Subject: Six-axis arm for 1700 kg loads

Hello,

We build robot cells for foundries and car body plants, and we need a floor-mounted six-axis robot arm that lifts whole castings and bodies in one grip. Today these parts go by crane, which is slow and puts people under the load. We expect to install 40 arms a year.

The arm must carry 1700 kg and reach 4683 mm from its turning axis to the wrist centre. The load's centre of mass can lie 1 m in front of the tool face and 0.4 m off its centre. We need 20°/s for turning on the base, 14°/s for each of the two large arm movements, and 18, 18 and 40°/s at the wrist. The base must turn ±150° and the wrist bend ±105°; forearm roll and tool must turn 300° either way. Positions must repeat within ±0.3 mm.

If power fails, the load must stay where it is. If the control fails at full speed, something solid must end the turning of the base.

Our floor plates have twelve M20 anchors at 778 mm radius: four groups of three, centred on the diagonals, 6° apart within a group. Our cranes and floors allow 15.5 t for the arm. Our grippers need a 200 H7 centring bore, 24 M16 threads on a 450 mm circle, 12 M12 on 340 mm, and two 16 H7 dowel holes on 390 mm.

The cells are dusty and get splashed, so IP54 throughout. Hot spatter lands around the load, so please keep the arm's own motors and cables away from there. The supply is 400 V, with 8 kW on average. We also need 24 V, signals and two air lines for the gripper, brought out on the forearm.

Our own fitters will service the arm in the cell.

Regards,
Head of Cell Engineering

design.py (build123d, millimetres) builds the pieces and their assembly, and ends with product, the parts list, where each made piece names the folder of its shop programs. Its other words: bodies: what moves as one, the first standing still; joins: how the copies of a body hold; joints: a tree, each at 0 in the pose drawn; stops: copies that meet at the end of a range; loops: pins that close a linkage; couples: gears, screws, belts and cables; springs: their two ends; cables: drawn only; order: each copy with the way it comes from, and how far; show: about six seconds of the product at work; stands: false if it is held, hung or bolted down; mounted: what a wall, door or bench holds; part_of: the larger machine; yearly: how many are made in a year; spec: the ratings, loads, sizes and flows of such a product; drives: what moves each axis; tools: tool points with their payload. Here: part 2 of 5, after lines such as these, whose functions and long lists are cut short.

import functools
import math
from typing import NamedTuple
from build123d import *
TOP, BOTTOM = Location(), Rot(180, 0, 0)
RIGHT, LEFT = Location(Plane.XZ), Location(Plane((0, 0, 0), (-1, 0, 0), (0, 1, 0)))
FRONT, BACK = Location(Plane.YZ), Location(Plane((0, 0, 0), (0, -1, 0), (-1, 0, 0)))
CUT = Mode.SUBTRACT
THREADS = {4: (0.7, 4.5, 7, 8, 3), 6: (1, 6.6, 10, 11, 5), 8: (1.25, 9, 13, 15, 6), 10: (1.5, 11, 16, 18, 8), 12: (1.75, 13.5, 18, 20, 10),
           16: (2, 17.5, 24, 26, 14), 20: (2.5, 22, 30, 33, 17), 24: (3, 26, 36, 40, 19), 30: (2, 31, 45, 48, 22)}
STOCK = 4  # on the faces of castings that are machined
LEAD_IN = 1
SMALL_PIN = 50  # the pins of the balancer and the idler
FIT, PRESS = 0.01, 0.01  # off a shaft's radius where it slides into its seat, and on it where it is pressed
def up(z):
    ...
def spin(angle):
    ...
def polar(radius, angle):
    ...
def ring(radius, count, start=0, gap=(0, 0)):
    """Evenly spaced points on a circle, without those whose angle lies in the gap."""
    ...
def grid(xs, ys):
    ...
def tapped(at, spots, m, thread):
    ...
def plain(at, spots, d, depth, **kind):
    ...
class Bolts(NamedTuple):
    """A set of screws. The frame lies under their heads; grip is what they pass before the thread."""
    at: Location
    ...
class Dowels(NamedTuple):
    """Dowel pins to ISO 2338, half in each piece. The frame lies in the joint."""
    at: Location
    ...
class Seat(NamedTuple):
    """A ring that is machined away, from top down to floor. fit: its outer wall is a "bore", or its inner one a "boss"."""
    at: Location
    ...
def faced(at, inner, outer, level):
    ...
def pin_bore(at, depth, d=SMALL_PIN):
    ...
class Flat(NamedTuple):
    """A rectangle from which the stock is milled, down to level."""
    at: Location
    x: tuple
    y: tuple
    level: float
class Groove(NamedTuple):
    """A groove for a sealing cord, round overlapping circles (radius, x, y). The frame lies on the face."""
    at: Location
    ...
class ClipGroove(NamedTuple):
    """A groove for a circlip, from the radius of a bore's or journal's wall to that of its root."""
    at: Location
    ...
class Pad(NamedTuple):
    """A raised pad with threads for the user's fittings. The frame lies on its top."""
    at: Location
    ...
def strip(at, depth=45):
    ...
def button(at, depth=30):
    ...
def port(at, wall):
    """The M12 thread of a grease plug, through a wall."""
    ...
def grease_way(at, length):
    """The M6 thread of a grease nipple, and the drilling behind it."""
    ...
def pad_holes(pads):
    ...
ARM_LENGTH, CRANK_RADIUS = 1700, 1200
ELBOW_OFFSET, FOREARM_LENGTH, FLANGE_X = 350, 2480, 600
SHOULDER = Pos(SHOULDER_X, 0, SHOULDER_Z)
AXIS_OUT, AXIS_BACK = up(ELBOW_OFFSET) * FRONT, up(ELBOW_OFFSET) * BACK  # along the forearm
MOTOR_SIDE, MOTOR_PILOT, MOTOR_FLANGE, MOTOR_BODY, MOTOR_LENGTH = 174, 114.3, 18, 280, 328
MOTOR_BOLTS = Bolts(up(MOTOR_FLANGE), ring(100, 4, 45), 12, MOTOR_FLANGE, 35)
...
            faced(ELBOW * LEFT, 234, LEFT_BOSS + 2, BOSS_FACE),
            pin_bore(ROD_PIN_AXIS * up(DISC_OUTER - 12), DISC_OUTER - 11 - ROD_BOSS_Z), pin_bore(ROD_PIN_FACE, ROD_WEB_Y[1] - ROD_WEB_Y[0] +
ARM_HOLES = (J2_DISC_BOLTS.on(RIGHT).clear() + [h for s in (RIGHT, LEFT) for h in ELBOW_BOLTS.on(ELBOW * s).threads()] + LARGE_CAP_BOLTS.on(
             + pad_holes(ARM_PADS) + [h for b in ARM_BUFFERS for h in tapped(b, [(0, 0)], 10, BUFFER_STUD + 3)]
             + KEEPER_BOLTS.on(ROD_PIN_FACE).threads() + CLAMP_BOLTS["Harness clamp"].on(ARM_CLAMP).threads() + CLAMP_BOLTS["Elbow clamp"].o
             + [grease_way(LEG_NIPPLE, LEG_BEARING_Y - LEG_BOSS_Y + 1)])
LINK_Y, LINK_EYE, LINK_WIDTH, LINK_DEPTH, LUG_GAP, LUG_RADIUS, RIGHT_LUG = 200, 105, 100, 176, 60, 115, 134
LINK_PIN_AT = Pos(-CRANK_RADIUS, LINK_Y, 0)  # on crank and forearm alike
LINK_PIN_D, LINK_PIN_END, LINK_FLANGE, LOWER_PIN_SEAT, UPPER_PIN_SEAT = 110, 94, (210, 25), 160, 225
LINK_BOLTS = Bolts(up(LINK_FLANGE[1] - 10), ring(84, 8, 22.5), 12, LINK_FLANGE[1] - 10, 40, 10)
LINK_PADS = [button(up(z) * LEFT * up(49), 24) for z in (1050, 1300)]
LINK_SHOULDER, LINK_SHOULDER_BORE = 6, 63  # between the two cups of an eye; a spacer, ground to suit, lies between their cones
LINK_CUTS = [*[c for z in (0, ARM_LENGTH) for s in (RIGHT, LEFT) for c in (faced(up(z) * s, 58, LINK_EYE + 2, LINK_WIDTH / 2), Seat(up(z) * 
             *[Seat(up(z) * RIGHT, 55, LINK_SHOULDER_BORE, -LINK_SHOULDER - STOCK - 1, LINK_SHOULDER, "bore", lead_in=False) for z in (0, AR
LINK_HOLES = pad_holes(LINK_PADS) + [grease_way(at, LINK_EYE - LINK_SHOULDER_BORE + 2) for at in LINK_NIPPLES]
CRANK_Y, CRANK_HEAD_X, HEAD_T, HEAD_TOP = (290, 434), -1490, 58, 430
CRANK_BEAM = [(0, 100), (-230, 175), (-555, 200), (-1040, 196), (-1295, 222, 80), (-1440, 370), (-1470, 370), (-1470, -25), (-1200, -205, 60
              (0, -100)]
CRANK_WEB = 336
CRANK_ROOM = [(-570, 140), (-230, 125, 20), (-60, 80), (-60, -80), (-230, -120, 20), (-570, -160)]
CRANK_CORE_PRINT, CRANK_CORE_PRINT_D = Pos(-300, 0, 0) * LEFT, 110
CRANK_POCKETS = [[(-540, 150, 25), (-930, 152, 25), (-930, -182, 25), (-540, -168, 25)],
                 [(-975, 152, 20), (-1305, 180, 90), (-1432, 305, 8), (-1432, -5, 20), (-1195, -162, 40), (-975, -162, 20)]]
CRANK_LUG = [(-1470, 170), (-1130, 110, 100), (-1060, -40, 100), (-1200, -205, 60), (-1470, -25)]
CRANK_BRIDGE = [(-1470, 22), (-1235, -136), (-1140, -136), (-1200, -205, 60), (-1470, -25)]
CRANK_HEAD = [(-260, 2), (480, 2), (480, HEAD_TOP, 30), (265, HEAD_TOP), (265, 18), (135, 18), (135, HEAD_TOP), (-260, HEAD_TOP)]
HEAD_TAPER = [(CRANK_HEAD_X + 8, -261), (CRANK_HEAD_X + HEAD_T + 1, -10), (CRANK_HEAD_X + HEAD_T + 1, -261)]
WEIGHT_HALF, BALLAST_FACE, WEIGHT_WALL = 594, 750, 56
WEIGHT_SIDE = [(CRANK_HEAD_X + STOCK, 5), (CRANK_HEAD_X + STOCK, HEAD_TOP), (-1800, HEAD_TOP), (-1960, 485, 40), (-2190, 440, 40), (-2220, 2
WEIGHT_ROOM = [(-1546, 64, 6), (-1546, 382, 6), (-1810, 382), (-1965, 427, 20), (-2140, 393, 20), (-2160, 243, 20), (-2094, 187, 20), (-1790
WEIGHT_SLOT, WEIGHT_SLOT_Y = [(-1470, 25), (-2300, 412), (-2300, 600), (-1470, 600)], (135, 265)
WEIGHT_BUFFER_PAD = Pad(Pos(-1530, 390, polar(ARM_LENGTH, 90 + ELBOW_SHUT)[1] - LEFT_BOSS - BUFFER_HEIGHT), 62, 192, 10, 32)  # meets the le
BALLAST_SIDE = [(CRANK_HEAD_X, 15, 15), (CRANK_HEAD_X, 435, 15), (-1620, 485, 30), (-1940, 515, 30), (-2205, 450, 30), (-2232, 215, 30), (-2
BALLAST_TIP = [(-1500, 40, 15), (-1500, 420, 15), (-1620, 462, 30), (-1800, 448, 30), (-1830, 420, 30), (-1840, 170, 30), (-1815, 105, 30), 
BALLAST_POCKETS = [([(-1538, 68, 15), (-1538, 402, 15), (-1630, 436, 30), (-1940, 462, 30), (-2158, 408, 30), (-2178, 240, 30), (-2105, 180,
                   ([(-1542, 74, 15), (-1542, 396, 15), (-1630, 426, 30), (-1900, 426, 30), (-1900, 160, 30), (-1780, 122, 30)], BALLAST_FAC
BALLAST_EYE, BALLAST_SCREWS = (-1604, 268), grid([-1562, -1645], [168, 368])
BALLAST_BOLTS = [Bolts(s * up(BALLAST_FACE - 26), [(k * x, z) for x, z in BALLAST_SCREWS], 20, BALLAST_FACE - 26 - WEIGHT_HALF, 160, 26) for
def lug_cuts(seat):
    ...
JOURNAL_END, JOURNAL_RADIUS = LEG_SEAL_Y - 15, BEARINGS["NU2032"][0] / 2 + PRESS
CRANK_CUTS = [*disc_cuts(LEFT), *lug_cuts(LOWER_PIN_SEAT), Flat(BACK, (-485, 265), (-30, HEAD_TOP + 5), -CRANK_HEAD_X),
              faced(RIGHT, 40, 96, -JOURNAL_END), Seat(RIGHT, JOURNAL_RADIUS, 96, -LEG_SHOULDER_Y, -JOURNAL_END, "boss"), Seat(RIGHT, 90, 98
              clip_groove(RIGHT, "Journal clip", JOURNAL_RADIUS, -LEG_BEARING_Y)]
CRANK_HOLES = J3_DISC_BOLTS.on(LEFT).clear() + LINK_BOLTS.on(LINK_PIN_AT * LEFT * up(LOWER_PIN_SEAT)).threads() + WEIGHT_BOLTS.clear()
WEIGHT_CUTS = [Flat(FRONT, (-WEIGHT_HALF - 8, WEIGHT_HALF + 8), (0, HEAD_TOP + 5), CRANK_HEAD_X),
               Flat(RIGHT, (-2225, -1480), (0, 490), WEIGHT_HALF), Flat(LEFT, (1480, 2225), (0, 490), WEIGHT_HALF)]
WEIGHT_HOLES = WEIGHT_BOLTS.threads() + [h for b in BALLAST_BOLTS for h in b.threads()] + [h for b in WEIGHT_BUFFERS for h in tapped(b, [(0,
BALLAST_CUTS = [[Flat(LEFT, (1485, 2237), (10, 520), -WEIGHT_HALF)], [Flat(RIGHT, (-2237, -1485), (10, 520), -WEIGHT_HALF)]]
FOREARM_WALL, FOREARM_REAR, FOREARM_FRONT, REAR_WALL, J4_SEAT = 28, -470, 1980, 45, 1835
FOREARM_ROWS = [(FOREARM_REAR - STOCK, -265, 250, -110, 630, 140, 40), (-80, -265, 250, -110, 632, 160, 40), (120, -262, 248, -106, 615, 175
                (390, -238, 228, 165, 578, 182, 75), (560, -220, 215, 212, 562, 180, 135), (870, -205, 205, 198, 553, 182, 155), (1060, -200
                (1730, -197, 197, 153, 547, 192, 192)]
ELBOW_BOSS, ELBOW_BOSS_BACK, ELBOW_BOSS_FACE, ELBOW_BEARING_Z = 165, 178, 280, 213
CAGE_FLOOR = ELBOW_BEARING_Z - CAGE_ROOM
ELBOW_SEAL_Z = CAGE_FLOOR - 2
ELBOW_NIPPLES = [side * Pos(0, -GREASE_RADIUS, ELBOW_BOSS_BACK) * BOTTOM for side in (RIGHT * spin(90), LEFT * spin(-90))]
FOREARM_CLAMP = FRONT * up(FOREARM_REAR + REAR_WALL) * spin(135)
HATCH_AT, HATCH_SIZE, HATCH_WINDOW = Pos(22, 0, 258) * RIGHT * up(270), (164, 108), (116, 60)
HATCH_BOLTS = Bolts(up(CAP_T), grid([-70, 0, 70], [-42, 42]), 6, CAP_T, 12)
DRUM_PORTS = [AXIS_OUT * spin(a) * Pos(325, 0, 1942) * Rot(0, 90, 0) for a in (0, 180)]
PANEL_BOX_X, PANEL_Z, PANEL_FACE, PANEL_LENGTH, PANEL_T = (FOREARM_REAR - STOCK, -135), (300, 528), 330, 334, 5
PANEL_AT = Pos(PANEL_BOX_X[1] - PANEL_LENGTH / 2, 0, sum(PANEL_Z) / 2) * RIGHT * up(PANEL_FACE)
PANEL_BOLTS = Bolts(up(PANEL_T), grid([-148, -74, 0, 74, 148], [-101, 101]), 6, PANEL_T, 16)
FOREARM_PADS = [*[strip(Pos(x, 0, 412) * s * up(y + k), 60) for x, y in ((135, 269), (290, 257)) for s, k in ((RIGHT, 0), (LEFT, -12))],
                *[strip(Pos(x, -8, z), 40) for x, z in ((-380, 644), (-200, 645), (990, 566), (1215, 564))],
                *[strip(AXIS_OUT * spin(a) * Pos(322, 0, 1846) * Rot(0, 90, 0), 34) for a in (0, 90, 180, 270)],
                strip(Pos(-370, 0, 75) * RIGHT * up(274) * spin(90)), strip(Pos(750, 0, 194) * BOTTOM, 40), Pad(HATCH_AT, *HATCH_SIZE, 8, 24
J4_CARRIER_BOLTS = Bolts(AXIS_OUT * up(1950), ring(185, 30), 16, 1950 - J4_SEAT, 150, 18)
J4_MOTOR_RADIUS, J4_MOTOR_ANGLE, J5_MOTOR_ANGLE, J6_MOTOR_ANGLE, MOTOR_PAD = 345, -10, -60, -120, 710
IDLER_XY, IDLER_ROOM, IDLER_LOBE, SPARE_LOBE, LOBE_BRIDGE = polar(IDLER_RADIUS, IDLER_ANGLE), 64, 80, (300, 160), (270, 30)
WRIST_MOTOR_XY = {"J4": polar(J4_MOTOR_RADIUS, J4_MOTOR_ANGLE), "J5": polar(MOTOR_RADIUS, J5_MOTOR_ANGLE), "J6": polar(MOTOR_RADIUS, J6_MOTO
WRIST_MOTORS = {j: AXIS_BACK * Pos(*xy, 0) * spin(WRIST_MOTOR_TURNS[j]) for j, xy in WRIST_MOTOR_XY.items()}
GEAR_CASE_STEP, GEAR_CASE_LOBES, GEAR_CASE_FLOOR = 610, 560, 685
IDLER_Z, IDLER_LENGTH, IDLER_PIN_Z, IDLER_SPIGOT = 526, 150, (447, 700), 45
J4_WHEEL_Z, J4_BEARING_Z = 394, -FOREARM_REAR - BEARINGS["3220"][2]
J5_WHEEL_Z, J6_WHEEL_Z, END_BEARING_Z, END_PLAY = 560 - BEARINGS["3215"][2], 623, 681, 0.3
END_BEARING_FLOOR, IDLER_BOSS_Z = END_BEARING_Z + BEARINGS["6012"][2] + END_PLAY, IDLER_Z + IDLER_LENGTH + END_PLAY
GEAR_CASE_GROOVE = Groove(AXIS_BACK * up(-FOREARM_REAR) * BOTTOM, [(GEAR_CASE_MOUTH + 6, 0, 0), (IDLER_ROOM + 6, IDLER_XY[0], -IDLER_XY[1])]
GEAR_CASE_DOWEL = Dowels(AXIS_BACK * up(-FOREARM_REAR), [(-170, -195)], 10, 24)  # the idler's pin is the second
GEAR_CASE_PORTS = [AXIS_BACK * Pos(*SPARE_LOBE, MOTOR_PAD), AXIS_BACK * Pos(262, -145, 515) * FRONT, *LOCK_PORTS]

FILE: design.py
GEAR_CASE_BOLTS = Bolts(AXIS_BACK * up(GEAR_CASE_STEP - 14), [(-212, -130), (-219, 75), (-160, 180), (-50, 245), (70, 240), (135, 195), (220, -190)], 12, GEAR_CASE_STEP - 14 + FOREARM_REAR, 150, 14)
TAIL_FLANGE_T = 50
TAIL_BOLTS = Bolts(BACK * up(TAIL_FLANGE_T - FOREARM_REAR), grid([195, 95, -5, -105, -205], [-45, 40]), 20, TAIL_FLANGE_T, 80)
TRUSS_BOLTS = Bolts(BACK * up(TAIL_FLANGE_T - FOREARM_REAR), grid([-330], [270, 350, 430, 510]), 20, TAIL_FLANGE_T, 80, 195)
TAIL_DOWELS = Dowels(BACK * up(-FOREARM_REAR), [(145, 0), (-330, 175)], 16, 40)
# The first is round. The second is a diamond pin, whose lands lie square to the line between the two, so that their distance may stray by 0.15
DIAMOND_PLAY, DIAMOND_LAND, DIAMOND_WAIST, DIAMOND_PRESS = 0.05, 2.5, 11, 0.03
DIAMOND_TURN = -math.degrees(math.atan2(*(b - a for a, b in zip(*TAIL_DOWELS.spots))))
FOREARM_CUTS = [Flat(BACK, (-405, 390), (-115, 650), -FOREARM_REAR), Seat(AXIS_BACK, 57, BEARINGS["3220"][1] / 2 + FIT, J4_BEARING_Z, -FOREARM_REAR, "bore"),
                Seat(AXIS_BACK, 57, SEALS["J4 wheel seal"][1] / 2, J4_WHEEL_Z + 2, J4_BEARING_Z, "bore"),
                faced(AXIS_OUT, 298, 328, FOREARM_FRONT), Seat(AXIS_OUT, 300, SEALS["J4 seal"][1] / 2, FOREARM_FRONT - 14, FOREARM_FRONT, "bore"),
                faced(AXIS_OUT, 104, 255, J4_SEAT), Seat(AXIS_OUT, 104, 110, J4_SEAT - 10, J4_SEAT, "bore"),
                *[c for s in (RIGHT, LEFT) for c in (faced(s, 110, ELBOW_BOSS + 2, ELBOW_BOSS_FACE), Seat(s, 87, housing("32032"), ELBOW_BEARING_Z, ELBOW_BOSS_FACE, "bore"),
                                                     Seat(s, 87, CAGE_RADIUS, CAGE_FLOOR, ELBOW_BEARING_Z), inner_seal_seat(s, CAGE_FLOOR, ELBOW_SEAL_Z))],
                Flat(RIGHT, (PANEL_BOX_X[0] - 5, PANEL_BOX_X[1] + 5), (PANEL_Z[0] - 5, PANEL_Z[1] + 5), PANEL_FACE),
                pin_bore(AXIS_BACK * Pos(*IDLER_XY, -FOREARM_REAR), -FOREARM_REAR - IDLER_PIN_Z[0] + 1)]
FOREARM_HOLES = (J4_CARRIER_BOLTS.threads() + GEAR_CASE_BOLTS.threads() + TAIL_BOLTS.threads() + TRUSS_BOLTS.threads() + PANEL_BOLTS.on(PANEL_AT).threads() + pad_holes(FOREARM_PADS)
                 + GEAR_CASE_DOWEL.holes(TOP) + TAIL_DOWELS.holes(TOP) + HATCH_BOLTS.on(HATCH_AT).threads() + CLAMP_BOLTS["Harness clamp"].on(FOREARM_CLAMP).threads()
                 + [grease_way(at, CAGE_FLOOR - ELBOW_BOSS_BACK + 1) for at in ELBOW_NIPPLES] + [port(at, 24) for at in DRUM_PORTS])
TAIL_PLAN = [(FOREARM_REAR + STOCK, -265), (-790, -265, 20), (-1035, LINK_Y - RIGHT_LUG), (-1100, LINK_Y - RIGHT_LUG), (-1100, 280), (FOREARM_REAR + STOCK, 280)]
TAIL_WELL = [(FOREARM_REAR - TAIL_FLANGE_T, -232, 12), (-772, -232, 12), (-1005, 75, 12), (-1005, 100, 12), (-715, 100, 12), (-715, 240, 12), (FOREARM_REAR - TAIL_FLANGE_T, 240, 12)]
TAIL_Z, TRUSS_Y = (-110, 85), (LINK_Y + LUG_GAP, 400)
TRUSS = [(FOREARM_REAR + STOCK, 590), (-555, 590, 20), (-705, 200, 60), (-1150, 185, 60), (-1322, 60, 80), (-1322, -110, 90), (-900, -110), (-665, 30), (FOREARM_REAR + STOCK, 110)]
TRUSS_WINDOW = [(-720, 155, 20), (-1150, 142, 10), (-1085, 50, 60), (-1085, -66, 20), (-905, -66, 25), (-720, 45, 20)]
TRUSS_POCKET, TRUSS_CORE = [(-524, 200, 15), (-675, 185, 15), (-675, 70, 15), (-524, 135, 15)], [(-524, 235, 10), (-655, 228, 10), (-538, 540, 4), (-524, 540, 4)]
TAIL_CORE = [(-700, -56), (-765, -56), (-1020, 60), (-1020, 100), (-700, 100)]
TAIL_LUG = [(-1020, -110), (-1315, -110, 30), (-1315, 112, 112), (-1155, 112, 60), (-1020, 30)]
TAIL_SLOT = [(-700, -120), (-1085, 52), (-1085, 130), (-1400, 130), (-1400, -120)]
TAIL_PADS = [button(Pos(-735, 0, -20) * RIGHT * up(273)), *[Pad(Pos(x, 0, -80) * RIGHT * up(RIGHT_LUG - LINK_Y + 5), 44, 44, 22, 20, [(0, 0)]) for x in (-1285, -1100)],
             strip(Pos(-590, 0, 330) * LEFT * up(TRUSS_Y[1] + 8), 20)._replace(spots=[]), Pad(TAIL_STRIKER * BOTTOM, 50, 330, 10, 40)]
TAIL_CUTS = [Flat(FRONT, (-270, 405), (-115, 595), FOREARM_REAR), *lug_cuts(UPPER_PIN_SEAT)]
TAIL_HOLES = TAIL_BOLTS.clear() + TRUSS_BOLTS.clear() + LINK_BOLTS.on(LINK_PIN_AT * LEFT * up(UPPER_PIN_SEAT)).threads() + pad_holes(TAIL_PADS) + TAIL_DOWELS.holes(BOTTOM)
GEAR_CASE_CUTS = [Flat(AXIS_BACK * BOTTOM, (-245, 338), (-285, 258), FOREARM_REAR), GEAR_CASE_GROOVE, Flat(AXIS_BACK, (-200, 472), (-265, 292), MOTOR_PAD),
                  *[Seat(AXIS_BACK * Pos(*xy), 53, MOTOR_PILOT / 2 + 0.02, MOTOR_PAD - 10, MOTOR_PAD, "bore") for xy in WRIST_MOTOR_XY.values()],
                  faced(AXIS_BACK * Pos(*IDLER_XY) * BOTTOM, 0, 34, -IDLER_BOSS_Z), pin_bore(AXIS_BACK * Pos(*IDLER_XY, IDLER_BOSS_Z) * BOTTOM, IDLER_PIN_Z[1] - IDLER_BOSS_Z + 0.5, IDLER_SPIGOT),
                  Seat(AXIS_BACK * BOTTOM, 0, BEARINGS["6012"][1] / 2 + FIT, -END_BEARING_FLOOR, -GEAR_CASE_FLOOR, "bore"), Seat(AXIS_BACK * BOTTOM, 0, 41, -END_BEARING_FLOOR - 2, -END_BEARING_FLOOR)]
GEAR_CASE_HOLES = (GEAR_CASE_BOLTS.clear() + [h for at in WRIST_MOTORS.values() for h in MOTOR_BOLTS.on(at * up(MOTOR_PAD)).threads()]
                   + [port(at, 32) for at in GEAR_CASE_PORTS] + GEAR_CASE_DOWEL.holes(BOTTOM))
OUTER_SHAFT, MIDDLE_SHAFT, SHAFT_WALL = 90, 60, 8  # three shafts, one inside the other, drive the wrist
# A splined end's spigot centres it in its tube and backs a single-bevel weld, so that no root stands in the bore; the J5 tube is counterbored for it.
# After welding, the J5 bore is drilled through the joints, the beads are dressed flush, and both tubes are straightened to 0.5 of run-out
WELD_WALL, WELD_LAND, WELD_GROOVE, WELD_SPIGOT, WELD_PLAY = 5, 1, 5, 12, 0.1
TUBE_WALLS = {"J4 shaft": WELD_WALL, "J5 shaft": SHAFT_WALL}
J4_INPUT_END, SPLINE_GAP = 1770, SPLINE_COLLAR + END_FLOAT  # the gap runs from a hub to the weld of its tube
OUTER_SHAFT_X = (SPLINE_GAP - J4_WHEEL_Z, J4_INPUT_END - SPLINE_GAP)
MIDDLE_SHAFT_X = (SPLINE_GAP - J5_WHEEL_Z, FOREARM_LENGTH - LARGE_HUB_END - SPLINE_GAP)
INNER_SHAFT_X = (-J6_WHEEL_Z - 40 - CORD_GROOVE[1], FOREARM_LENGTH - SMALL_MITRE.front)  # an O-ring under its rear washer takes up its length and seals the hexagon

# ---------------------------------------------------------------- wrist; its frame lies where J4, J5 and J6 meet
WRIST_REAR, WRIST_FLANGE, WRIST_HUB, WRIST_LEFT, J5_SEAT = -498, (325, 46), 165, 200, 170
# x, half width to the right and to the left, half height, corner radius
NECK_ROWS = [(-460, 212, 212, 212, 205), (-400, 196, 202, 196, 185), (-300, 168, 196, 158, 130), (-230, 160, 192, 143, 100), (-20, 160, 190, 143, 80)]
WRIST_BOLTS = Bolts(FRONT * up(WRIST_REAR + WRIST_FLANGE[1] - 16), ring(280, 36, 5), 16, WRIST_FLANGE[1] - 16, 55, 16)
WRIST_PADS = [Pad(FRONT * spin(a) * Pos(333, 0, WRIST_REAR + 22) * Rot(0, 90, 0), 32, 120, 8, 20, grid([0], [-40, 0, 40]), 8) for a in (0, 180, 270)]
J5_CARRIER_BOLTS = Bolts(LEFT * up(-J5_SEAT + 36), ring(214, 44, 0, (-66, 66)), 16, 36, 60, STOCK)
WRIST_PORTS = [Pos(0, 60, WRIST_HUB + 3), Pos(0, 100, -WRIST_HUB - 3) * BOTTOM]  # fill and drain the bevel gears' room
QUILL_SEAT, QUILL_D, QUILL_BORE, QUILL_FLANGE = -465, 180, 148, (246, 16)
QUILL_BOLTS = Bolts(up(QUILL_FLANGE[1]), ring(108, 8), 10, QUILL_FLANGE[1], 35)
WRIST_CUTS = [faced(BACK, 120, 249, 5 - WRIST_REAR), Seat(BACK, 245 - 0.03, 296.5, -WRIST_REAR, 5 - WRIST_REAR + STOCK, "boss"),
              faced(BACK, 84, 130, -QUILL_SEAT), Seat(BACK, 84, QUILL_D / 2, -QUILL_SEAT - 36, -QUILL_SEAT, "bore"),
              faced(RIGHT, 96, 126, J5_SEAT + 5), Seat(RIGHT, 120 - 0.03, 248, J5_SEAT, J5_SEAT + 5 + STOCK, "boss"),
              faced(LEFT, 76, 122, WRIST_LEFT), Seat(LEFT, 72, housing("6022"), WRIST_LEFT - 41, WRIST_LEFT, "bore")]
WRIST_HOLES = WRIST_BOLTS.clear() + J5_CARRIER_BOLTS.clear() + QUILL_BOLTS.on(BACK * up(-QUILL_SEAT)).threads() + pad_holes(WRIST_PADS) + [port(at, 38) for at in WRIST_PORTS]
EAR_Y, EAR_RADIUS, J5_CASE_Z, J5_PILOT, J5_COVER_FACE, J5_COVER_TOP = (180, 222), 286, (250, 310), 242, 345, 440
J6_SEAT, J6_PILOT, J6_CASE_TOP, J6_CARRIER, J6_CARRIER_TOP, FLANGE_D = 445, 192, 525, 185, 555, 500
J6_LUG = (170, 245)
J6_CASE_LUG = [(J6_SEAT, 205), (J6_SEAT, J6_LUG[1]), (J6_SEAT + 15, J6_LUG[1]), (J6_CASE_TOP - 10, 222), (J6_CASE_TOP - 10, 205)]  # its bevel clears the wrist's flange at the ends of J5
CROSS_SPAN = MODULE * CROSS_TEETH
OVAL_RADIUS, OVAL_RIM, OVAL_Y, OVAL_FLOOR, CARTRIDGE_SEAT, OVAL_COVER_T = 198, 19, (240, 385), 272, 305, 10
CARTRIDGE_D, CARTRIDGE_FLANGE = 110, (170, 15)  # carries a cross shaft of the J6 drive
CROSS_AXES = [LEFT, Pos(CROSS_SPAN, 0, 0) * LEFT]
CARTRIDGE_BOLTS = Bolts(up(CARTRIDGE_FLANGE[1]), ring(71, 6), 10, CARTRIDGE_FLANGE[1], 35)
CROSS_WHEEL_Z, CROSS_WHEEL_NECK = CARTRIDGE_SEAT + CARTRIDGE_FLANGE[1] - 16, 36
J5_CASE_BOLTS = Bolts(RIGHT * up(J5_COVER_FACE - 14), ring(263, 44, 4), 12, J5_COVER_FACE - 14 - J5_CASE_Z[0], 100, 14)
J6_CASE_BOLTS = Bolts(FRONT * up(J6_CASE_TOP), ring(210, 24, 7.5), 12, J6_CASE_TOP - J6_SEAT, 100)
J5_COVER_BOLTS = Bolts(RIGHT * up(J5_COVER_FACE), ring(263, 2, 4 + 4.5 * 360 / 44), 8, J5_COVER_FACE - J5_CASE_Z[1], 50)
GASKET_T, GASKET_GAP = 1, 0.8  # free and squeezed
TILT_PORTS = [Pos(405, 0, 104) * RIGHT * up(EAR_Y[1] + 14), Pos(405, 0, -J6_LUG[1]) * BOTTOM]  # fill and drain the J6 bevel gears' room
OVAL_PORTS = [Pos(0, y, OVAL_COVER_T) for y in (-140, 140)]  # the same for the cross wheels
OVAL_BOLTS = Bolts(LEFT * up(OVAL_Y[1] + GASKET_GAP + OVAL_COVER_T - 5), [polar(188, a) for a in range(-90, 91, 20)] + [(x - CROSS_SPAN, y) for x, y in (polar(188, a) for a in range(90, 271, 20))]
                   + grid([-CROSS_SPAN * k / 5 for k in range(1, 5)], [-188, 188]), 6, GASKET_GAP + OVAL_COVER_T - 5, 20, 5)
FLANGE_BOLTS = Bolts(FRONT * up(FLANGE_X - 17), ring(135, 18), 16, FLANGE_X - 17 - J6_CARRIER_TOP, 55, 17)
TILT_PADS = [*[button(Pos(330, 0, z) * RIGHT * up(EAR_Y[1] + 7), 20) for z in (-122, 122)], Pad(Pos(412, 0, 0) * RIGHT * up(EAR_Y[1] + 14), 50, 250, 8, 25),
             *[Pad(Pos(405, 0, 0) * s * up(J6_LUG[1]), 70, J6_LUG[0], 10, 36) for s in (TOP, BOTTOM)], *[Pad(Pos(410, 335, 0) * s * up(222), 60, 70, 10, 40, grid([0], [-20, 20]), 8) for s in (TOP, BOTTOM)]]
TILT_CUTS = [faced(RIGHT, 232, EAR_RADIUS + 2, J5_CASE_Z[0]), Seat(RIGHT, 232, J5_PILOT, J5_CASE_Z[0] - 8, J5_CASE_Z[0], "bore"),
             Flat(FRONT, (-245, 234), (-254, 254), J6_SEAT), Seat(FRONT, 182, J6_PILOT, J6_SEAT - 8, J6_SEAT, "bore"),
             Flat(LEFT, (-CROSS_SPAN - OVAL_RADIUS - 3, OVAL_RADIUS + 3), (-OVAL_RADIUS - 3, OVAL_RADIUS + 3), OVAL_Y[1]),
             *[c for a in CROSS_AXES for c in (faced(a, 48, 92, CARTRIDGE_SEAT), Seat(a, 49, CARTRIDGE_D / 2, CARTRIDGE_SEAT - 36, CARTRIDGE_SEAT, "bore"))]]
TILT_HOLES = (J5_CASE_BOLTS.threads() + J6_CASE_BOLTS.threads() + OVAL_BOLTS.threads() + pad_holes(TILT_PADS) + [port(at, wall) for at, wall in zip(TILT_PORTS, (84, 60))]
              + [h for a in CROSS_AXES for h in CARTRIDGE_BOLTS.on(a * up(CARTRIDGE_SEAT)).threads()])
J5_COVER_CUTS = [faced(LEFT, 232, EAR_RADIUS - 6, -J5_CASE_Z[1]), Seat(LEFT, 230, J5_PILOT, -J5_CASE_Z[1] - 8, -J5_CASE_Z[1], "bore")]
J5_COVER_HOLES = J5_CASE_BOLTS.clear() + J5_COVER_BOLTS.clear() + tapped(RIGHT * up(J5_COVER_TOP), [(0, 0)], 12, 24)
# Tool face: pilot 200 H7, 24 M16 on a 450 circle, 12 M12 on a 340 circle, two dowels 16 H7
FLANGE_BACK = FLANGE_X - 49.7  # ground from 50 plate
FLANGE_CUTS = [Seat(FRONT, 0, 100, FLANGE_X - 25, FLANGE_X, "bore"), Seat(BACK, 0, J6_CARRIER, -J6_CARRIER_TOP, -FLANGE_BACK, "bore")]
FLANGE_HOLES = FLANGE_BOLTS.clear() + tapped(FRONT * up(FLANGE_X), ring(225, 24), 16, 28) + tapped(FRONT * up(FLANGE_X), ring(170, 12, 15), 12, 20) + plain(FRONT * up(FLANGE_X), ring(195, 2, 90), 16, 25, reamed=True)
J1_COVER_CUTS = [faced(TOP, 0, J1_COVER_RADIUS + 2, J1_COVER_TOP), Seat(TOP, 55, PIPE_D / 2, J1_COVER_TOP - 29, J1_COVER_TOP, "bore"),
                 Seat(Pos(*polar(MOTOR_RADIUS, J1_MOTOR_ANGLE)), 53, MOTOR_PILOT / 2 + 0.02, J1_COVER_TOP - 10, J1_COVER_TOP, "bore"), faced(BOTTOM, 236, J1_COVER_RADIUS + 4, -J1_OUTPUT_TOP),
                 Seat(BOTTOM, 238, J1_SPIGOT + 0.02, -J1_OUTPUT_TOP - J1_SPIGOT_HEIGHT - 1, -J1_OUTPUT_TOP, "bore")]
J1_COVER_HOLES = J1_COVER_BOLTS.clear() + MOTOR_BOLTS.on(J1_MOTOR).threads() + PIPE_BOLTS.on(up(J1_COVER_TOP)).threads() + [port(at, 28) for at in J1_PORTS]


# ---------------------------------------------------------------- sketches and features
def outline(points, bevel=False):
    """A closed wire through the points; a third number rounds that corner, or bevels it."""
    corners, edges = [], []
    for before, here, after in zip(points[-1:] + points[:-1], points, points[1:] + points[:1]):
        p = Vector(*here[:2])
        if len(here) == 2:
            corners.append([p])
            continue
        a, b = Vector(*before[:2]) - p, Vector(*after[:2]) - p
        half = math.radians(a.get_angle(b)) / 2
        run = min(here[2] / math.tan(half), *(v.length * (0.99 if len(q) == 2 else 0.495) for v, q in ((a, before), (b, after))))
        a, b, radius = a.normalized(), b.normalized(), run * math.tan(half)
        corners.append([p + a * run, p + (a + b).normalized() * (radius / math.sin(half) - radius), p + b * run])
    for corner, following in zip(corners, corners[1:] + corners[:1]):
        edges += [Edge.make_line(corner[0], corner[2]) if bevel else Edge.make_three_point_arc(*corner)] if len(corner) == 3 else []
        edges.append(Edge.make_line(corner[-1], following[0]))
    return Wire(edges)


def box(xs, ys, corner=0):
    return [(xs[i], ys[j], corner)[:3 if corner else 2] for i, j in ((0, 0), (1, 0), (1, 1), (0, 1))]


def centred(width, height, corner=0):
    return box((-width / 2, width / 2), (-height / 2, height / 2), corner)


def sketch(shape):
    """A face from a radius, or from the corners of an outline."""
    return Face(outline(shape) if isinstance(shape, list) else Wire.make_circle(shape))


def slab(shape, at, z0, z1, mode=Mode.ADD, edge=0):
    """Extrudes a sketch along the frame's z; edge rounds the rims of its two ends."""
    if edge:
        with BuildPart(mode=Mode.PRIVATE) as piece:
            extrude(up(z0) * sketch(shape), z1 - z0, dir=(0, 0, 1))
            fillet(piece.edges().filter_by(Plane.XY), edge)
        add(at * piece.part, mode=mode)
    else:
        extrude(at * up(z0) * sketch(shape), z1 - z0, dir=at.z_axis.direction, mode=mode)


def across(shape, y0, y1, mode=Mode.ADD, edge=0):
    """Extrudes a side view (x, z) from y0 to y1."""
    slab(shape, RIGHT, -y1, -y0, mode, edge)


def turn(profile, at=TOP, mode=Mode.ADD):
    """Revolves a profile (radius, z) about the frame's z."""
    revolve(at * RIGHT * sketch(profile), at.z_axis, mode=mode)


def block(shape, at, z0, z1):
    return at * up(z0) * Solid.extrude(sketch(shape), (0, 0, z1 - z0))


def round_body(profile):
    return Solid.revolve(RIGHT * sketch(profile), 360, Axis.Z)


def tube(inner, outer, z0, z1):
    return [(inner, z0), (outer, z0), (outer, z1), (inner, z1)]


def sector(inner, outer, start, end):
    middle = (start + end) / 2
    return Face(Wire([Edge.make_line(polar(inner, start), polar(outer, start)), Edge.make_three_point_arc(*(polar(outer, a) for a in (start, middle, end))),
                      Edge.make_line(polar(outer, end), polar(inner, end)), Edge.make_three_point_arc(*(polar(inner, a) for a in (end, middle, start)))]))


def hexagon(flats):
    return ring(flats / math.sqrt(3), 6)


def lobed(lobes, grow=0):
    """The outline round overlapping circles, with rounded necks."""
    face = Face(Wire.make_circle(lobes[0][0] + grow, Plane((*lobes[0][1:], 0)))).fuse(*(Pos(x, y) * spin(180) * sketch(r + grow) for r, x, y in lobes[1:])).clean().face()
    necks = [v for v in face.vertices() if all(abs(math.hypot(v.X - x, v.Y - y) - r - grow) < 0.01 for r, x, y in lobes)]
    return face.fillet_2d(15 - grow, necks)

def even(rows, count):
    """Rows at even steps, on curves that pass through the given ones and never overshoot them."""
    rates = [[(v - u) / (b[0] - a[0]) for u, v in zip(a, b)] for a, b in zip(rows, rows[1:])]
    slopes = [rates[0], *([2 * p * q / (p + q) if p * q > 0 else 0 for p, q in zip(a, b)] for a, b in zip(rates, rates[1:])), rates[-1]]
    out = []
    for i in range(count):
        s = rows[0][0] + (rows[-1][0] - rows[0][0]) * i / (count - 1)
        k = max(j for j in range(len(rows) - 1) if rows[j][0] <= s)
        h = rows[k + 1][0] - rows[k][0]
        t = (s - rows[k][0]) / h
        out.append([(1 + 2 * t) * (1 - t) ** 2 * a + t * (1 - t) ** 2 * h * p + t * t * (3 - 2 * t) * b + t * t * (t - 1) * h * q
                    for a, b, p, q in zip(rows[k], rows[k + 1], slopes[k], slopes[k + 1])])
    return out


def raise_pads(pads):
    def rim(pad, grow):
        return Wire.make_circle(pad.corner + grow) if pad.height == 2 * pad.corner else outline(centred(pad.width + 2 * grow, pad.height + 2 * grow, pad.corner + grow))
    add([p.at * Solid.make_loft([up(-z) * rim(p, z / 4) for z in (0, p.depth)], True) for p in pads])


@functools.cache
def hole_body(d, depth, thread, sunk, bore, flat, reamed):
    r, full = (d - THREADS[d][0] if thread else d - 0.5 * reamed) / 2, depth if reamed else thread
    mouth = [(0, sunk + 1), (bore / 2, sunk + 1), (bore / 2, 0), (r, 0)] if sunk else [(0, 0.5), (d / 2, 0.5)]
    wall = [(d / 2, -full), (r, -full)] if full else []
    return round_body([*dict.fromkeys([*mouth, *wall, (r, -depth)]), (0, -depth - (0 if flat else 0.6 * r))])


def drill(holes):
    add([h.at * hole_body(*h[1:]) for h in holes], mode=CUT)


def cut_body(cut):
    if isinstance(cut, Flat):
        return block(box(cut.x, cut.y), cut.at, cut.level, cut.level + STOCK + 0.5)
    if isinstance(cut, ClipGroove):
        return cut.at * round_body(tube(*sorted((cut.root, 2 * cut.wall - cut.root)), cut.floor, cut.top))
    if isinstance(cut, Groove):
        return cut.at * up(cut.floor) * Solid.extrude((lobed(cut.lobes, cut.width / 2) - lobed(cut.lobes, -cut.width / 2)).face(), (0, 0, 0.5 - cut.floor))
    inner, outer, floor, top = cut[1:5]
    profile = {"bore": [(inner, floor), (outer, floor), (outer, top - LEAD_IN), (outer + LEAD_IN + 0.5, top + 0.5), (inner, top + 0.5)],
               "boss": [(inner, floor), (outer, floor), (outer, top + 0.5), (inner - LEAD_IN - 0.5, top + 0.5), (inner, top - LEAD_IN)],
               "": tube(inner, outer, floor, top + 0.5)}[cut.fit if cut.lead_in else ""]
    return cut.at * round_body(profile)


def machined(blank, cuts, holes):
    """The blank with its faces and seats cut and its holes drilled."""
    with BuildPart() as part:
        add(blank)
        for cut in cuts:
            add(cut_body(cut), mode=CUT)
        if holes:
            drill(holes)
    return part.part


def turned(profile, holes=()):
    with BuildPart() as part:
        turn(profile)
        if holes:
            drill(holes)
    return part.part


def plate(shape, thickness, holes, windows=()):
    with BuildPart() as part:
        slab(shape, TOP, 0, thickness)
        for window, at in windows:
            slab(window, at, -20, 20, CUT)
        drill(holes)
    return part.part


def eased(profile, *corners, by=LEAD_IN):
    """The profile with a lead-in chamfer at the corners of those numbers."""
    out = []
    for k, p in enumerate(profile):
        sides = [(Vector(*q) - Vector(*p)).normalized() * by for q in (profile[k - 1], profile[(k + 1) % len(profile)])]
        out += [(p[0] + v.X, p[1] + v.Y) for v in sides] if k in corners else [p]
    return out


def tip_radius(teeth, module=MODULE):
    return module * (teeth / 2 + 1)


def tooth_gaps(teeth, module, backlash):
    """The gaps of an involute wheel at 20 degrees; a tooth stands on +x."""
    pitch, pressure = module * teeth / 2, math.radians(20)
    half, corner = (math.pi * module + backlash) / 4, 0.2 * module
    depth, tip = 1.25 * module - corner, tip_radius(teeth, module) + 0.5

    def flank(r):
        a = math.acos(min(pitch * math.cos(pressure) / r, 1))
        return polar(r, math.degrees(half / pitch - math.tan(pressure) + pressure + math.tan(a) - a))

    def root(angle):
        """The fillet that the hob's rounded corner rolls out."""
        roll, (u, v) = depth * math.tan(math.radians(angle)), polar(corner, angle)
        x, y, side = pitch - depth - u, roll + v, half - depth * math.tan(pressure) - corner / math.cos(pressure)
        return polar(math.hypot(x, y), math.degrees(math.atan2(y, x) + (side - roll) / pitch))

    points = [root(a) for a in (0, 38, 60)]
    low = math.hypot(*points[-1])
    points += [flank(low + (tip - low) * t) for t in (0.2, 0.45, 0.72, 1)]
    edges = [Edge.make_three_point_arc(*((x, s * y) for x, y in points[k:k + 3])) for s in (1, -1) for k in (0, 2, 4)]
    edges += [Edge.make_line((x, y), (x, -y)) for x, y in (points[0], points[-1])]
    gap = Face(Wire.combine(edges)[0])
    return [spin((k + 0.5) * 360 / teeth) * gap for k in range(teeth)]


def cut_teeth(teeth, z0, z1, module=MODULE, backlash=BACKLASH):
    extrude([up(z0 - 0.5) * gap for gap in tooth_gaps(teeth, module, backlash)], z1 - z0 + 1, dir=(0, 0, 1), mode=CUT)


def spline_teeth(d):
    return d // SPLINE_MODULE - 2


def cut_spline(d, z0, z1):
    cut_teeth(spline_teeth(d), z0, z1, SPLINE_MODULE, SPLINE_BACKLASH)


def spline_bore(d):
    """The radius that a hub is bored to before it is broached."""
    return d / 2 - 1.75 * SPLINE_MODULE


def spline_socket(d):
    """The broach's outline for a spline of that diameter; a tooth of the shaft stands on +x."""
    teeth, pressure = spline_teeth(d), math.radians(20)
    pitch = SPLINE_MODULE * teeth / 2

    def half_angle(r):
        a = math.acos(min(pitch * math.cos(pressure) / r, 1))
        return math.degrees((math.pi * SPLINE_MODULE + SPLINE_BACKLASH) / 4 / pitch + math.tan(pressure) - pressure - math.tan(a) + a)

    radii = (spline_bore(d) + 0.1, pitch + 0.3, d / 2 + 0.3)
    return [polar(r, 360 * k / teeth + s * half_angle(r)) for k in range(teeth) for s in (-1, 1) for r in radii[::-s]]


def mitre_point(gear, height, side=0.0, scale=1.0):
    """A point of the tooth form on the back cone, height above the pitch line; scale draws it toward the apex."""
    pitch, lean = gear.module * gear.teeth / 2, math.sqrt(0.5)
    return Vector(pitch + height * lean, side, pitch - height * lean) * scale


def mitre_toe(gear):
    return 1 - gear.width / (gear.module * gear.teeth * math.sqrt(0.5))


def mitre_gap(gear):
    """Half of a gap on the back cone: (side, height) of the root's middle, the root's end, and two more points of the flank."""
    m, pressure = gear.module, math.radians(20)
    pitch = m * gear.teeth * math.sqrt(0.5)

    def flank(height):
        r = pitch + height
        a = math.acos(min(pitch * math.cos(pressure) / r, 1))
        turn_ = (math.pi * m + 2 * BACKLASH) / 4 / pitch - math.tan(pressure) + pressure + math.tan(a) - a
        return r * math.sin(turn_), r * math.cos(turn_) - pitch

    low = flank(-0.8 * m)
    return [(0, -1.3 * m), low, flank(0.1 * m), flank(1.1 * m)]


def mitre_blank(gear):
    """The toothed rim's outline (radius, z), from the front face round to the back face."""
    toe, m = mitre_toe(gear), gear.module
    tip_in, tip_out = mitre_point(gear, m, scale=toe), mitre_point(gear, m)
    return [(tip_in.X - (gear.front - tip_in.Z), gear.front), (tip_in.X, tip_in.Z), (tip_out.X, tip_out.Z), (tip_out.X - (gear.back - tip_out.Z), gear.back)]


def cut_mitre_teeth(gear):
    root, low, middle, top = mitre_gap(gear)

    def section(scale):
        def at(point, s):
            return mitre_point(gear, point[1], s * point[0], scale)
        return Wire([Edge.make_three_point_arc(at(top, -1), at(middle, -1), at(low, -1)), Edge.make_three_point_arc(at(low, -1), at(root, 1), at(low, 1)),
                     Edge.make_three_point_arc(at(low, 1), at(middle, 1), at(top, 1)), Edge.make_line(at(top, 1), at(top, -1))])

    gap = Solid.make_loft([section(mitre_toe(gear) - 0.08), section(1.04)], True)
    add([spin((k + 0.5) * 360 / gear.teeth) * gap for k in range(gear.teeth)], mode=CUT)


# ---------------------------------------------------------------- castings
@functools.cache
def base_casting():
    with BuildPart() as part:
        with BuildSketch(Plane.XY.offset(FOOT_LIFT)):
            Rectangle(FOOT_SIDE, FOOT_SIDE)
            Circle(FOOT_RADIUS, mode=Mode.INTERSECT)
            Circle(620, mode=CUT)
            with Locations((FOOT_SIDE / 2, 0)):
                RectangleRounded(50, 220, 12, mode=CUT)
        extrude(amount=FOOT_TOP - FOOT_LIFT)
        for angle in FOOT_ANGLES:  # a pad under each group of anchors, and a buttress behind it
            extrude(up(-STOCK) * sector(712, FOOT_RADIUS - 6, angle - 9.5, angle + 9.5), FOOT_LIFT + STOCK + 1, dir=(0, 0, 1))
            slab(box((635, 712), (-165, 165), 30), spin(angle), FOOT_TOP - 30, 135, edge=22)
        turn(BASE_CONE)
        add([block(box((560, 665), (-135, 135), 20), spin(a), -10, 95) for a in FOOT_ANGLES], mode=CUT)
        add([block(BASE_RIB, spin(22.5 + 45 * k) * RIGHT, -16, 16) for k in range(8)])
        extrude(up(BOX_TOP) * sector(550, DOG_RADII[1] + 8, 180 - STOP_BLOCK_ANGLE, 180 + STOP_BLOCK_ANGLE), STOP_BLOCK_TOP - BOX_TOP, dir=(0, 0, 1))
        slab(box((-762, -660), (-22, 22), 8), TOP, BOX_TOP - 15, STOP_BLOCK_TOP)  # carries the limit switch
        extrude([up(BOX_TOP + 20) * sector(550, DOG_RADII[0] - 8, a - 10, a + 10) for a in (90, 270)], SIDE_BLOCK_TOP - BOX_TOP - 20, dir=(0, 0, 1))
        half = (BOX_TOP - FOOT_LIFT) / 2 - 2
        for face in BOX_FACES:
            loft([face * up(z) * sketch(box((-BOX_WIDTH / 2 - e, BOX_WIDTH / 2 + e), (-half, half + 1.5 * e), 10)) for z, e in ((STOCK, 0), (-215, 32))], ruled=True)
            slab(centred(*BOX_WINDOW, 20), face, -240, 10, CUT)
        add([block(box((near, far), (-wide, wide), 15), spin(a), BOX_MIDDLE, top) for a, (near, far, wide, top) in BLOCK_CORES.items()], mode=CUT)
    return part.part


def make_base():
    return machined(base_casting(), BASE_CUTS, BASE_HOLES)


def turret_body(wall=0):
    def section(z, rear, side_rear, side_front, front):
        y = CHEEK_FACE - wall
        side_front -= wall * min(side_front / 800, 1)
        a, b, c, d = (side_rear, -y, z), (side_front, -y, z), (side_front, y, z), (side_rear, y, z)
        return Wire([Edge.make_line(a, b), Edge.make_three_point_arc(b, (front - 1.3 * wall, 0, z), c), Edge.make_line(c, d), Edge.make_three_point_arc(d, (rear + wall, 0, z), a)])
    return Solid.make_loft([section(*row) for row in even(TURRET_ROWS, 16)])


def throat(wall=0):
    """The room between the cheeks, above the sloping deck."""
    half = CHEEK_INNER + wall
    with BuildPart() as part:
        slab([(-half, -wall, THROAT_CORNER + wall), (half, -wall, THROAT_CORNER + wall), (half, 1500), (-half, 1500)], THROAT * FRONT, -330, 600)
        slab(box((-800, 1500), (-half, half)), TOP, DECK_TOP - wall, 2200)
    return part.part


def turret_room():
    with BuildPart() as part:
        across(TURRET_POCKET, -CHEEK_FACE, CHEEK_FACE)
        slab(CHEEK_RADIUS - TURRET_WALL, up(CHEEK_CROWN - CHEEK_RADIUS + 10) * SHOULDER * RIGHT, -CHEEK_FACE, CHEEK_FACE)
        slab(box((-800, 500), (-CHEEK_INNER, CHEEK_INNER)), TOP, 300, 1000)
        add(turret_body(TURRET_WALL), mode=Mode.INTERSECT)
        slab(box((-900, 1500), (-700, 700)), TOP, 200, TURRET_FLOOR, CUT)
        add(throat(36) & block(box((DECK_REAR, 1500), (-700, 700)), TOP, 400, DECK_TOP), mode=CUT)
        turn([(358, TURRET_FLOOR + 1), (363, TURRET_FLOOR - 4), (373, TURRET_FLOOR - 4), (378, TURRET_FLOOR + 1)])  # sets off the bolt ring
    return part.part


@functools.cache
def turret_casting():
    with BuildPart() as part:
        across(TURRET_SIDE, -700, 700)
        slab(CHEEK_RADIUS, SHOULDER * RIGHT, -700, 700)
        add(turret_body(), mode=Mode.INTERSECT)
        extrude(SHOULDER * RIGHT * sector(CHEEK_CROWN, 600, 54, 126), 700, both=True, mode=CUT)
        raise_pads(TURRET_PADS)
        slab(centred(155, 150, 10), STOP_PAD, -75, 0)
        slab(1500, TOP, TURRET_TOP, TURRET_TOP + 50, CUT)
        add(turret_room(), mode=CUT)
        add(throat(), mode=CUT)
        raise_pads(THROAT_PADS)
        across(LEFT_WALL_EDGE, POST_Y[1] - 5, 700, CUT)
        across([(-245, 560), (-150, 560), (-120, 1000), (-140, 1000)], CHEEK_INNER - 1, CHEEK_FACE - TURRET_WALL, CUT)
        slab(centred(104, 104, 20), STOP_PAD, -110, -45, CUT)
        across([(-335, TURRET_FLOOR - 5), (-10, 1440), (30, 1425), (-290, TURRET_FLOOR - 5)], CHEEK_INNER, CHEEK_FACE - 20)
        slab(box((450, 570), (-300, 300), 40), TOP, DECK_TOP - 60, DECK_TOP + 1, CUT)
        slab(centred(80, 150, 20), CRANK_BUFFER_WELL, 0, 20, CUT)
        for side in (RIGHT, LEFT):
            cheek = SHOULDER * side
            turn([(0, 580), (HOUSING_RADIUS + 22, 580), (HOUSING_RADIUS + 22, CHEEK_FACE - 1), (HOUSING_RADIUS + 3, CHEEK_SEAT + STOCK), (0, CHEEK_SEAT + STOCK)], cheek)
            turn([(0, 505), (CHEEK_BORE + 8, 505), (CHEEK_BORE + 8, CHEEK_FACE), (CHEEK_BORE - STOCK, CHEEK_FACE + 8), (CHEEK_BORE - STOCK, 660), (0, 660)], cheek, CUT)
            extrude([cheek * up(530) * sector(*ARC_PAD_RADII, *span) for span in ARC_PADS], ARC_PAD_FACE - 530, dir=cheek.z_axis.direction)
        add([block(OUTLET_WINDOW / 2, f, -70, 5) for f in OUTLET_FACES], mode=CUT)
        across(POST, *POST_Y, edge=8)
        foot = [(y + s * dy, TURRET_FLOOR + dz, *r) for y, s in zip(POST_Y, (-1, 1)) for dy, dz, *r in [(0, 20), (0, 0, POST_FILLET), (20, 0), (20, -10)][::s]]
        slab(foot, FRONT, POST[0][0] + 15, POST[1][0] - 8)
        across(STRUT, *STRUT_Y)
        for radius, mode in zip(STRUT_EYE, (Mode.ADD, CUT)):
            slab(radius, Pos(*TURRET_BOLTS.spots[0]), STRUT_BOTTOM, DECK_TOP, mode)
        slab(box(*DOG_BOSS, 12), TOP, TURRET_BOTTOM - STOCK, TURRET_FLOOR - 10)
        across(POST_POCKET, POST_Y[0] + 35, POST_Y[1] + 1, CUT)
        for face, depth in zip(TRUNNION_FACES, TRUNNION_BOSS):
            turn([(0, -depth), (62, -depth), (62, -50), (78, -40), (78, STOCK), (0, STOCK)], face)
            slab(SMALL_PIN / 2 - STOCK, face, -depth - 1, STOCK + 1, CUT)
        turn([(0, 300), (J1_OUTPUT - STOCK, 300), (J1_OUTPUT - STOCK, J1_OUTPUT_TOP - STOCK), (J1_COVER_RADIUS + 6, J1_OUTPUT_TOP - STOCK), (J1_COVER_RADIUS + 6, 500), (0, 500)], mode=CUT)
        turn([(390, 300), (545, 300), (536, 365), (529, 372), (406, 372), (399, 365)], mode=CUT)
    return part.part


def make_turret():
    return machined(turret_casting(), TURRET_CUTS, TURRET_HOLES)


def arm_body(wall=0):
    def section(z, rear, front, right, left, front_right, front_left, side_right, side_left):
        return up(z) * outline([(rear + wall, right + wall, 50 - wall), (side_right - wall / 2, right + wall, 150 - wall), (front - 1.1 * wall, front_right + wall / 2, 90 - wall),
                                (front - 1.1 * wall, front_left - wall / 2, 50 - wall), (side_left - wall / 2, left - wall, 50 - wall), (rear + wall, left - wall, 50 - wall)], bevel=wall > 0)
    return Solid.make_loft([up(-3 if wall else 0) * section(*row) for row in even(ARM_ROWS, 19)], ruled=wall > 0)


def arm_scoops(wall=0):
    """What the forearm, the right cheek and the crank need of the arm's body; with wall, the same grown by it."""
    def side(points, y0, y1):
        face = sketch(points)
        return RIGHT * up(-y1) * Solid.extrude(Face(face.outer_wire().offset_2d(wall)) if wall else face, (0, 0, y1 - y0))

    trough = sketch(TROUGH)
    trough = up(400) * Solid.extrude(Face(trough.outer_wire().offset_2d(wall)) if wall else trough, (0, 0, 1000))
    return [side(FORK_SLOT, -FORK_GAP - wall, FORK_GAP + wall), trough & block(centred(2000, 2000), LEDGE, -wall, 1000),
            side(CHEEK_CLEARANCE, -700, 6 - DISC_OUTER + wall), side(CRANK_CLEARANCE, LEG_Y[1] + 5 - wall, 700)]


def arm_room():
    with BuildPart() as part:
        add(arm_body(ARM_WALL))
        for scoop in arm_scoops(ARM_WALL):
            add(scoop, mode=CUT)
        slab(RIGHT_BOSS - 8, ELBOW * RIGHT, 0, 600, CUT)
        slab(150, ELBOW * LEFT, 0, 600, CUT)
    return part.part


def shoulder_disc(side):
    """The disc that is bolted to a shoulder reducer; a groove sets off its bolt rings."""
    turn([(0, DISC_INNER), (346, DISC_INNER), (350, DISC_INNER + 4), (356, DISC_INNER + 4), (360, DISC_INNER), (DISC_RADIUS - 3, DISC_INNER), (DISC_RADIUS, DISC_INNER + 3), (DISC_RADIUS, DISC_OUTER + STOCK),
          (DISC_PILOT - STOCK, DISC_OUTER + STOCK), (DISC_PILOT - STOCK, DISC_OUTER - 12), (140, DISC_OUTER - 12), (134, DISC_OUTER - 18), (0, DISC_OUTER - 18)], side)


@functools.cache
def arm_casting():
    with BuildPart() as part:
        add(arm_body())
        raise_pads(ARM_PADS)
        turn([(0, FORK_GAP), (RIGHT_BOSS + 12, FORK_GAP), (RIGHT_BOSS - 5, BOSS_FACE, 16), (0, BOSS_FACE)], ELBOW * RIGHT)
        slab(LEFT_BOSS, ELBOW * LEFT, FORK_GAP, BOSS_FACE + STOCK)
        for scoop in arm_scoops():
            add(scoop, mode=CUT)
        add(arm_room(), mode=CUT)
        shoulder_disc(RIGHT)
        across([(-150, -100, 140), (60, -200, 140), (285, -20), (285, 20), (-40, 200), (-185, 60, 140)], LEG_Y[0], LEG_Y[1] - 8)
        slab(LEG_RADIUS - 5, LEFT, LEG_BOSS_Y, LEG_Y[1] + STOCK)
        turn([(0, 150), (91, 150), (91, LEG_BEARING_Y + STOCK), (116, LEG_BEARING_Y + STOCK), (116, 300), (0, 300)], LEFT, CUT)
        across(ROD_WEB, *ROD_WEB_Y, edge=8)
        slab(58, ROD_PIN_AXIS, ROD_BOSS_Z, DISC_INNER + 5)
        slab(SMALL_PIN / 2 - STOCK, ROD_PIN_AXIS, -ROD_WEB_Y[1] - 1, DISC_OUTER, CUT)
        turn([(135, FORK_GAP - 1), (180, FORK_GAP - 1), (177, 340), (169, 348), (146, 348), (138, 340)], ELBOW * RIGHT, CUT)
        slab(box((0, 160), (-60, 25), 20), FRONT, 200, 400, CUT)
        for side, recess in ((RIGHT, [(161, PIN_SEAT + STOCK), (166, PIN_SEAT + STOCK + 5), (172, 600)]), (LEFT, [(150, PIN_SEAT + STOCK), (150, 331), (156, 325), (232, 325), (238, 331), (238, 600)])):
            turn([(0, FORK_GAP - 1), (94, FORK_GAP - 1), (94, 322), (86, 330), (86, PIN_SEAT + STOCK), *recess, (0, 600)], ELBOW * side, CUT)
        add([block(ARM_PORT_D / 2, Pos(ARM_PORT[0], 0, ARM_PORT[1]) * side, 400, 600) for side in (RIGHT, LEFT)], mode=CUT)
        raise_pads(ARM_CLAMP_PADS)
    return part.part


def make_lower_arm():
    return machined(arm_casting(), ARM_CUTS, ARM_HOLES)


def link_fork(seat):
    """The left boss and the cored eyes for a link pin."""
    slab(LUG_RADIUS, LINK_PIN_AT * LEFT, LUG_GAP, seat + STOCK)
    turn([(0, -RIGHT_LUG - 10), (51, -RIGHT_LUG - 10), (51, 0), (59, 0), (59, max(seat - 98, 1)), (51, max(seat - 98, 1) + 4), (51, seat + 10), (0, seat + 10)]
         if seat > LUG_GAP + 101 else tube(0, 51, -RIGHT_LUG - 10, seat + 10), LINK_PIN_AT * LEFT, CUT)


@functools.cache
def crank_casting():
    with BuildPart() as part:
        shoulder_disc(LEFT)
        extrude([LEFT * up(DISC_INNER - 1) * sector(215, 325, a, a + 48) for a in (48, 104, 160, 216, 272)], 13, dir=(0, 1, 0), mode=CUT)
        across(CRANK_BEAM, *CRANK_Y, edge=12)
        slab(DISC_PILOT - STOCK, LEFT, DISC_OUTER - 12, 500, CUT)
        for pocket in CRANK_POCKETS:
            across(pocket, CRANK_WEB, 500, CUT)
        across(CRANK_ROOM, CRANK_WEB, DISC_INNER, CUT)
        slab(CRANK_CORE_PRINT_D / 2, CRANK_CORE_PRINT, CRANK_Y[0] - 1, CRANK_WEB + 1, CUT)
        slab(105, LEFT, CRANK_Y[0] - 1, 450, CUT)
        turn([(45, JOURNAL_END - STOCK), (84, JOURNAL_END - STOCK), (84, LEG_SHOULDER_Y - STOCK), (94, LEG_SHOULDER_Y - STOCK), (94, LEG_Y[1] + 8), (125, LEG_Y[1] + 14, 10), (150, 360, 20), (185, DISC_INNER + 1),
              (110, DISC_INNER + 1), (85, 320, 20), (45, 300)], LEFT)
        across(CRANK_LUG, LINK_Y - RIGHT_LUG, LINK_Y - LUG_GAP, edge=10)
        across(CRANK_BRIDGE, LINK_Y - LUG_GAP - 1, CRANK_Y[0] + 1)
        slab(CRANK_HEAD, FRONT, CRANK_HEAD_X - STOCK, CRANK_HEAD_X + HEAD_T)
        slab(HEAD_TAPER, TOP, 0, HEAD_TOP + 1, CUT)
        across([(-1466, 19), (-1425, -9), (-1425, 30), (-1466, 30)], LINK_Y - LUG_GAP, LINK_Y + LUG_GAP, CUT)  # clears the link with the elbow shut
        link_fork(LOWER_PIN_SEAT)
    return part.part


def make_crank():
    return machined(crank_casting(), CRANK_CUTS, CRANK_HOLES)


def weight_room():
    with BuildPart() as part:
        across(WEIGHT_ROOM, WEIGHT_WALL - WEIGHT_HALF, WEIGHT_HALF - WEIGHT_WALL)
        across([(x, z - 60) for x, z in WEIGHT_SLOT], WEIGHT_SLOT_Y[0] - WEIGHT_WALL, WEIGHT_SLOT_Y[1] + WEIGHT_WALL, CUT)
        across([(-1640, 58), (-1640, 78), (-1900, 198), (-1900, 130), (-1790, 90)], WEIGHT_SLOT_Y[0] - WEIGHT_WALL - 1, WEIGHT_SLOT_Y[1] + WEIGHT_WALL + 1)
        for y in (-390, -240, -90):
            across(box((-2300, -1600), (0, 600)), y, y + 50, CUT)
        slab(75, Pos(-1900, 0, 290) * RIGHT, -WEIGHT_SLOT_Y[0] + WEIGHT_WALL + 1, 700)
        slab(75, Pos(-1900, 0, 290) * LEFT, WEIGHT_SLOT_Y[1] + WEIGHT_WALL + 1, 700)
    return part.part

@functools.cache
def weight_casting():
    with BuildPart() as part:
        across(WEIGHT_SIDE, -WEIGHT_HALF - STOCK, WEIGHT_HALF + STOCK)
        across(WEIGHT_SLOT, *WEIGHT_SLOT_Y, CUT)
        raise_pads([WEIGHT_BUFFER_PAD])
        add(weight_room(), mode=CUT)
    return part.part


def make_counterweight():
    return machined(weight_casting(), WEIGHT_CUTS, WEIGHT_HOLES)


@functools.cache
def ballast_casting(left=False):
    with BuildPart() as part:
        slab(BALLAST_SIDE, RIGHT, WEIGHT_HALF - STOCK, BALLAST_FACE - 55)
        loft([RIGHT * up(z) * sketch(side) for side, z in ((BALLAST_SIDE, BALLAST_FACE - 55), (BALLAST_TIP, BALLAST_FACE))], ruled=True)
        for pocket, floor in BALLAST_POCKETS:
            slab(pocket, RIGHT, WEIGHT_HALF - 10, floor, CUT)
        add([block(26, RIGHT * Pos(*xz), WEIGHT_HALF - STOCK, BALLAST_FACE - 50) for xz in BALLAST_SCREWS])
        slab(45, Pos(BALLAST_EYE[0], 0, BALLAST_EYE[1]) * RIGHT, BALLAST_FACE - 100, BALLAST_FACE + 1, CUT)
        if left:
            mirror(about=Plane.XZ, mode=Mode.REPLACE)
    return part.part


def make_right_ballast():
    return machined(ballast_casting(), BALLAST_CUTS[0], BALLAST_BOLTS[0].clear())


def make_left_ballast():
    return machined(ballast_casting(True), BALLAST_CUTS[1], BALLAST_BOLTS[1].clear())


@functools.cache
def link_casting():
    with BuildPart() as part:
        slab(centred(LINK_DEPTH, 50, 14), TOP, 60, ARM_LENGTH - 60)
        slab([(-30, 90), (30, 90), (42, 330), (42, ARM_LENGTH - 330), (30, ARM_LENGTH - 90), (-30, ARM_LENGTH - 90), (-42, ARM_LENGTH - 330), (-42, 330)], FRONT, -24, 24, edge=9)
        raise_pads(LINK_PADS)
        half, rib, cored = LINK_WIDTH / 2 + STOCK, LINK_SHOULDER + STOCK, LINK_SHOULDER_BORE - STOCK
        for z in (0, ARM_LENGTH):
            slab(LINK_EYE, up(z) * RIGHT, -half, half)
            turn([(0, -half), (66, -half), (66, -rib), (cored, -rib), (cored, rib), (66, rib), (66, half), (0, half)], up(z) * RIGHT, CUT)
    return part.part


def make_link():
    return machined(link_casting(), LINK_CUTS, LINK_HOLES)


def forearm_body(wall=0):
    def section(x, right, left, bottom, top, upper, lower):
        floor = bottom + wall * (1.4 if 120 < x < 420 else 1)
        return FRONT * up(x) * outline([(right + wall, floor, lower - wall), (left - wall, floor, lower - wall), (left - wall, top - wall, upper - wall), (right + wall, top - wall, upper - wall)])
    return Solid.make_loft([section(*row) for row in even(FOREARM_ROWS, 24)], ruled=wall > 0)
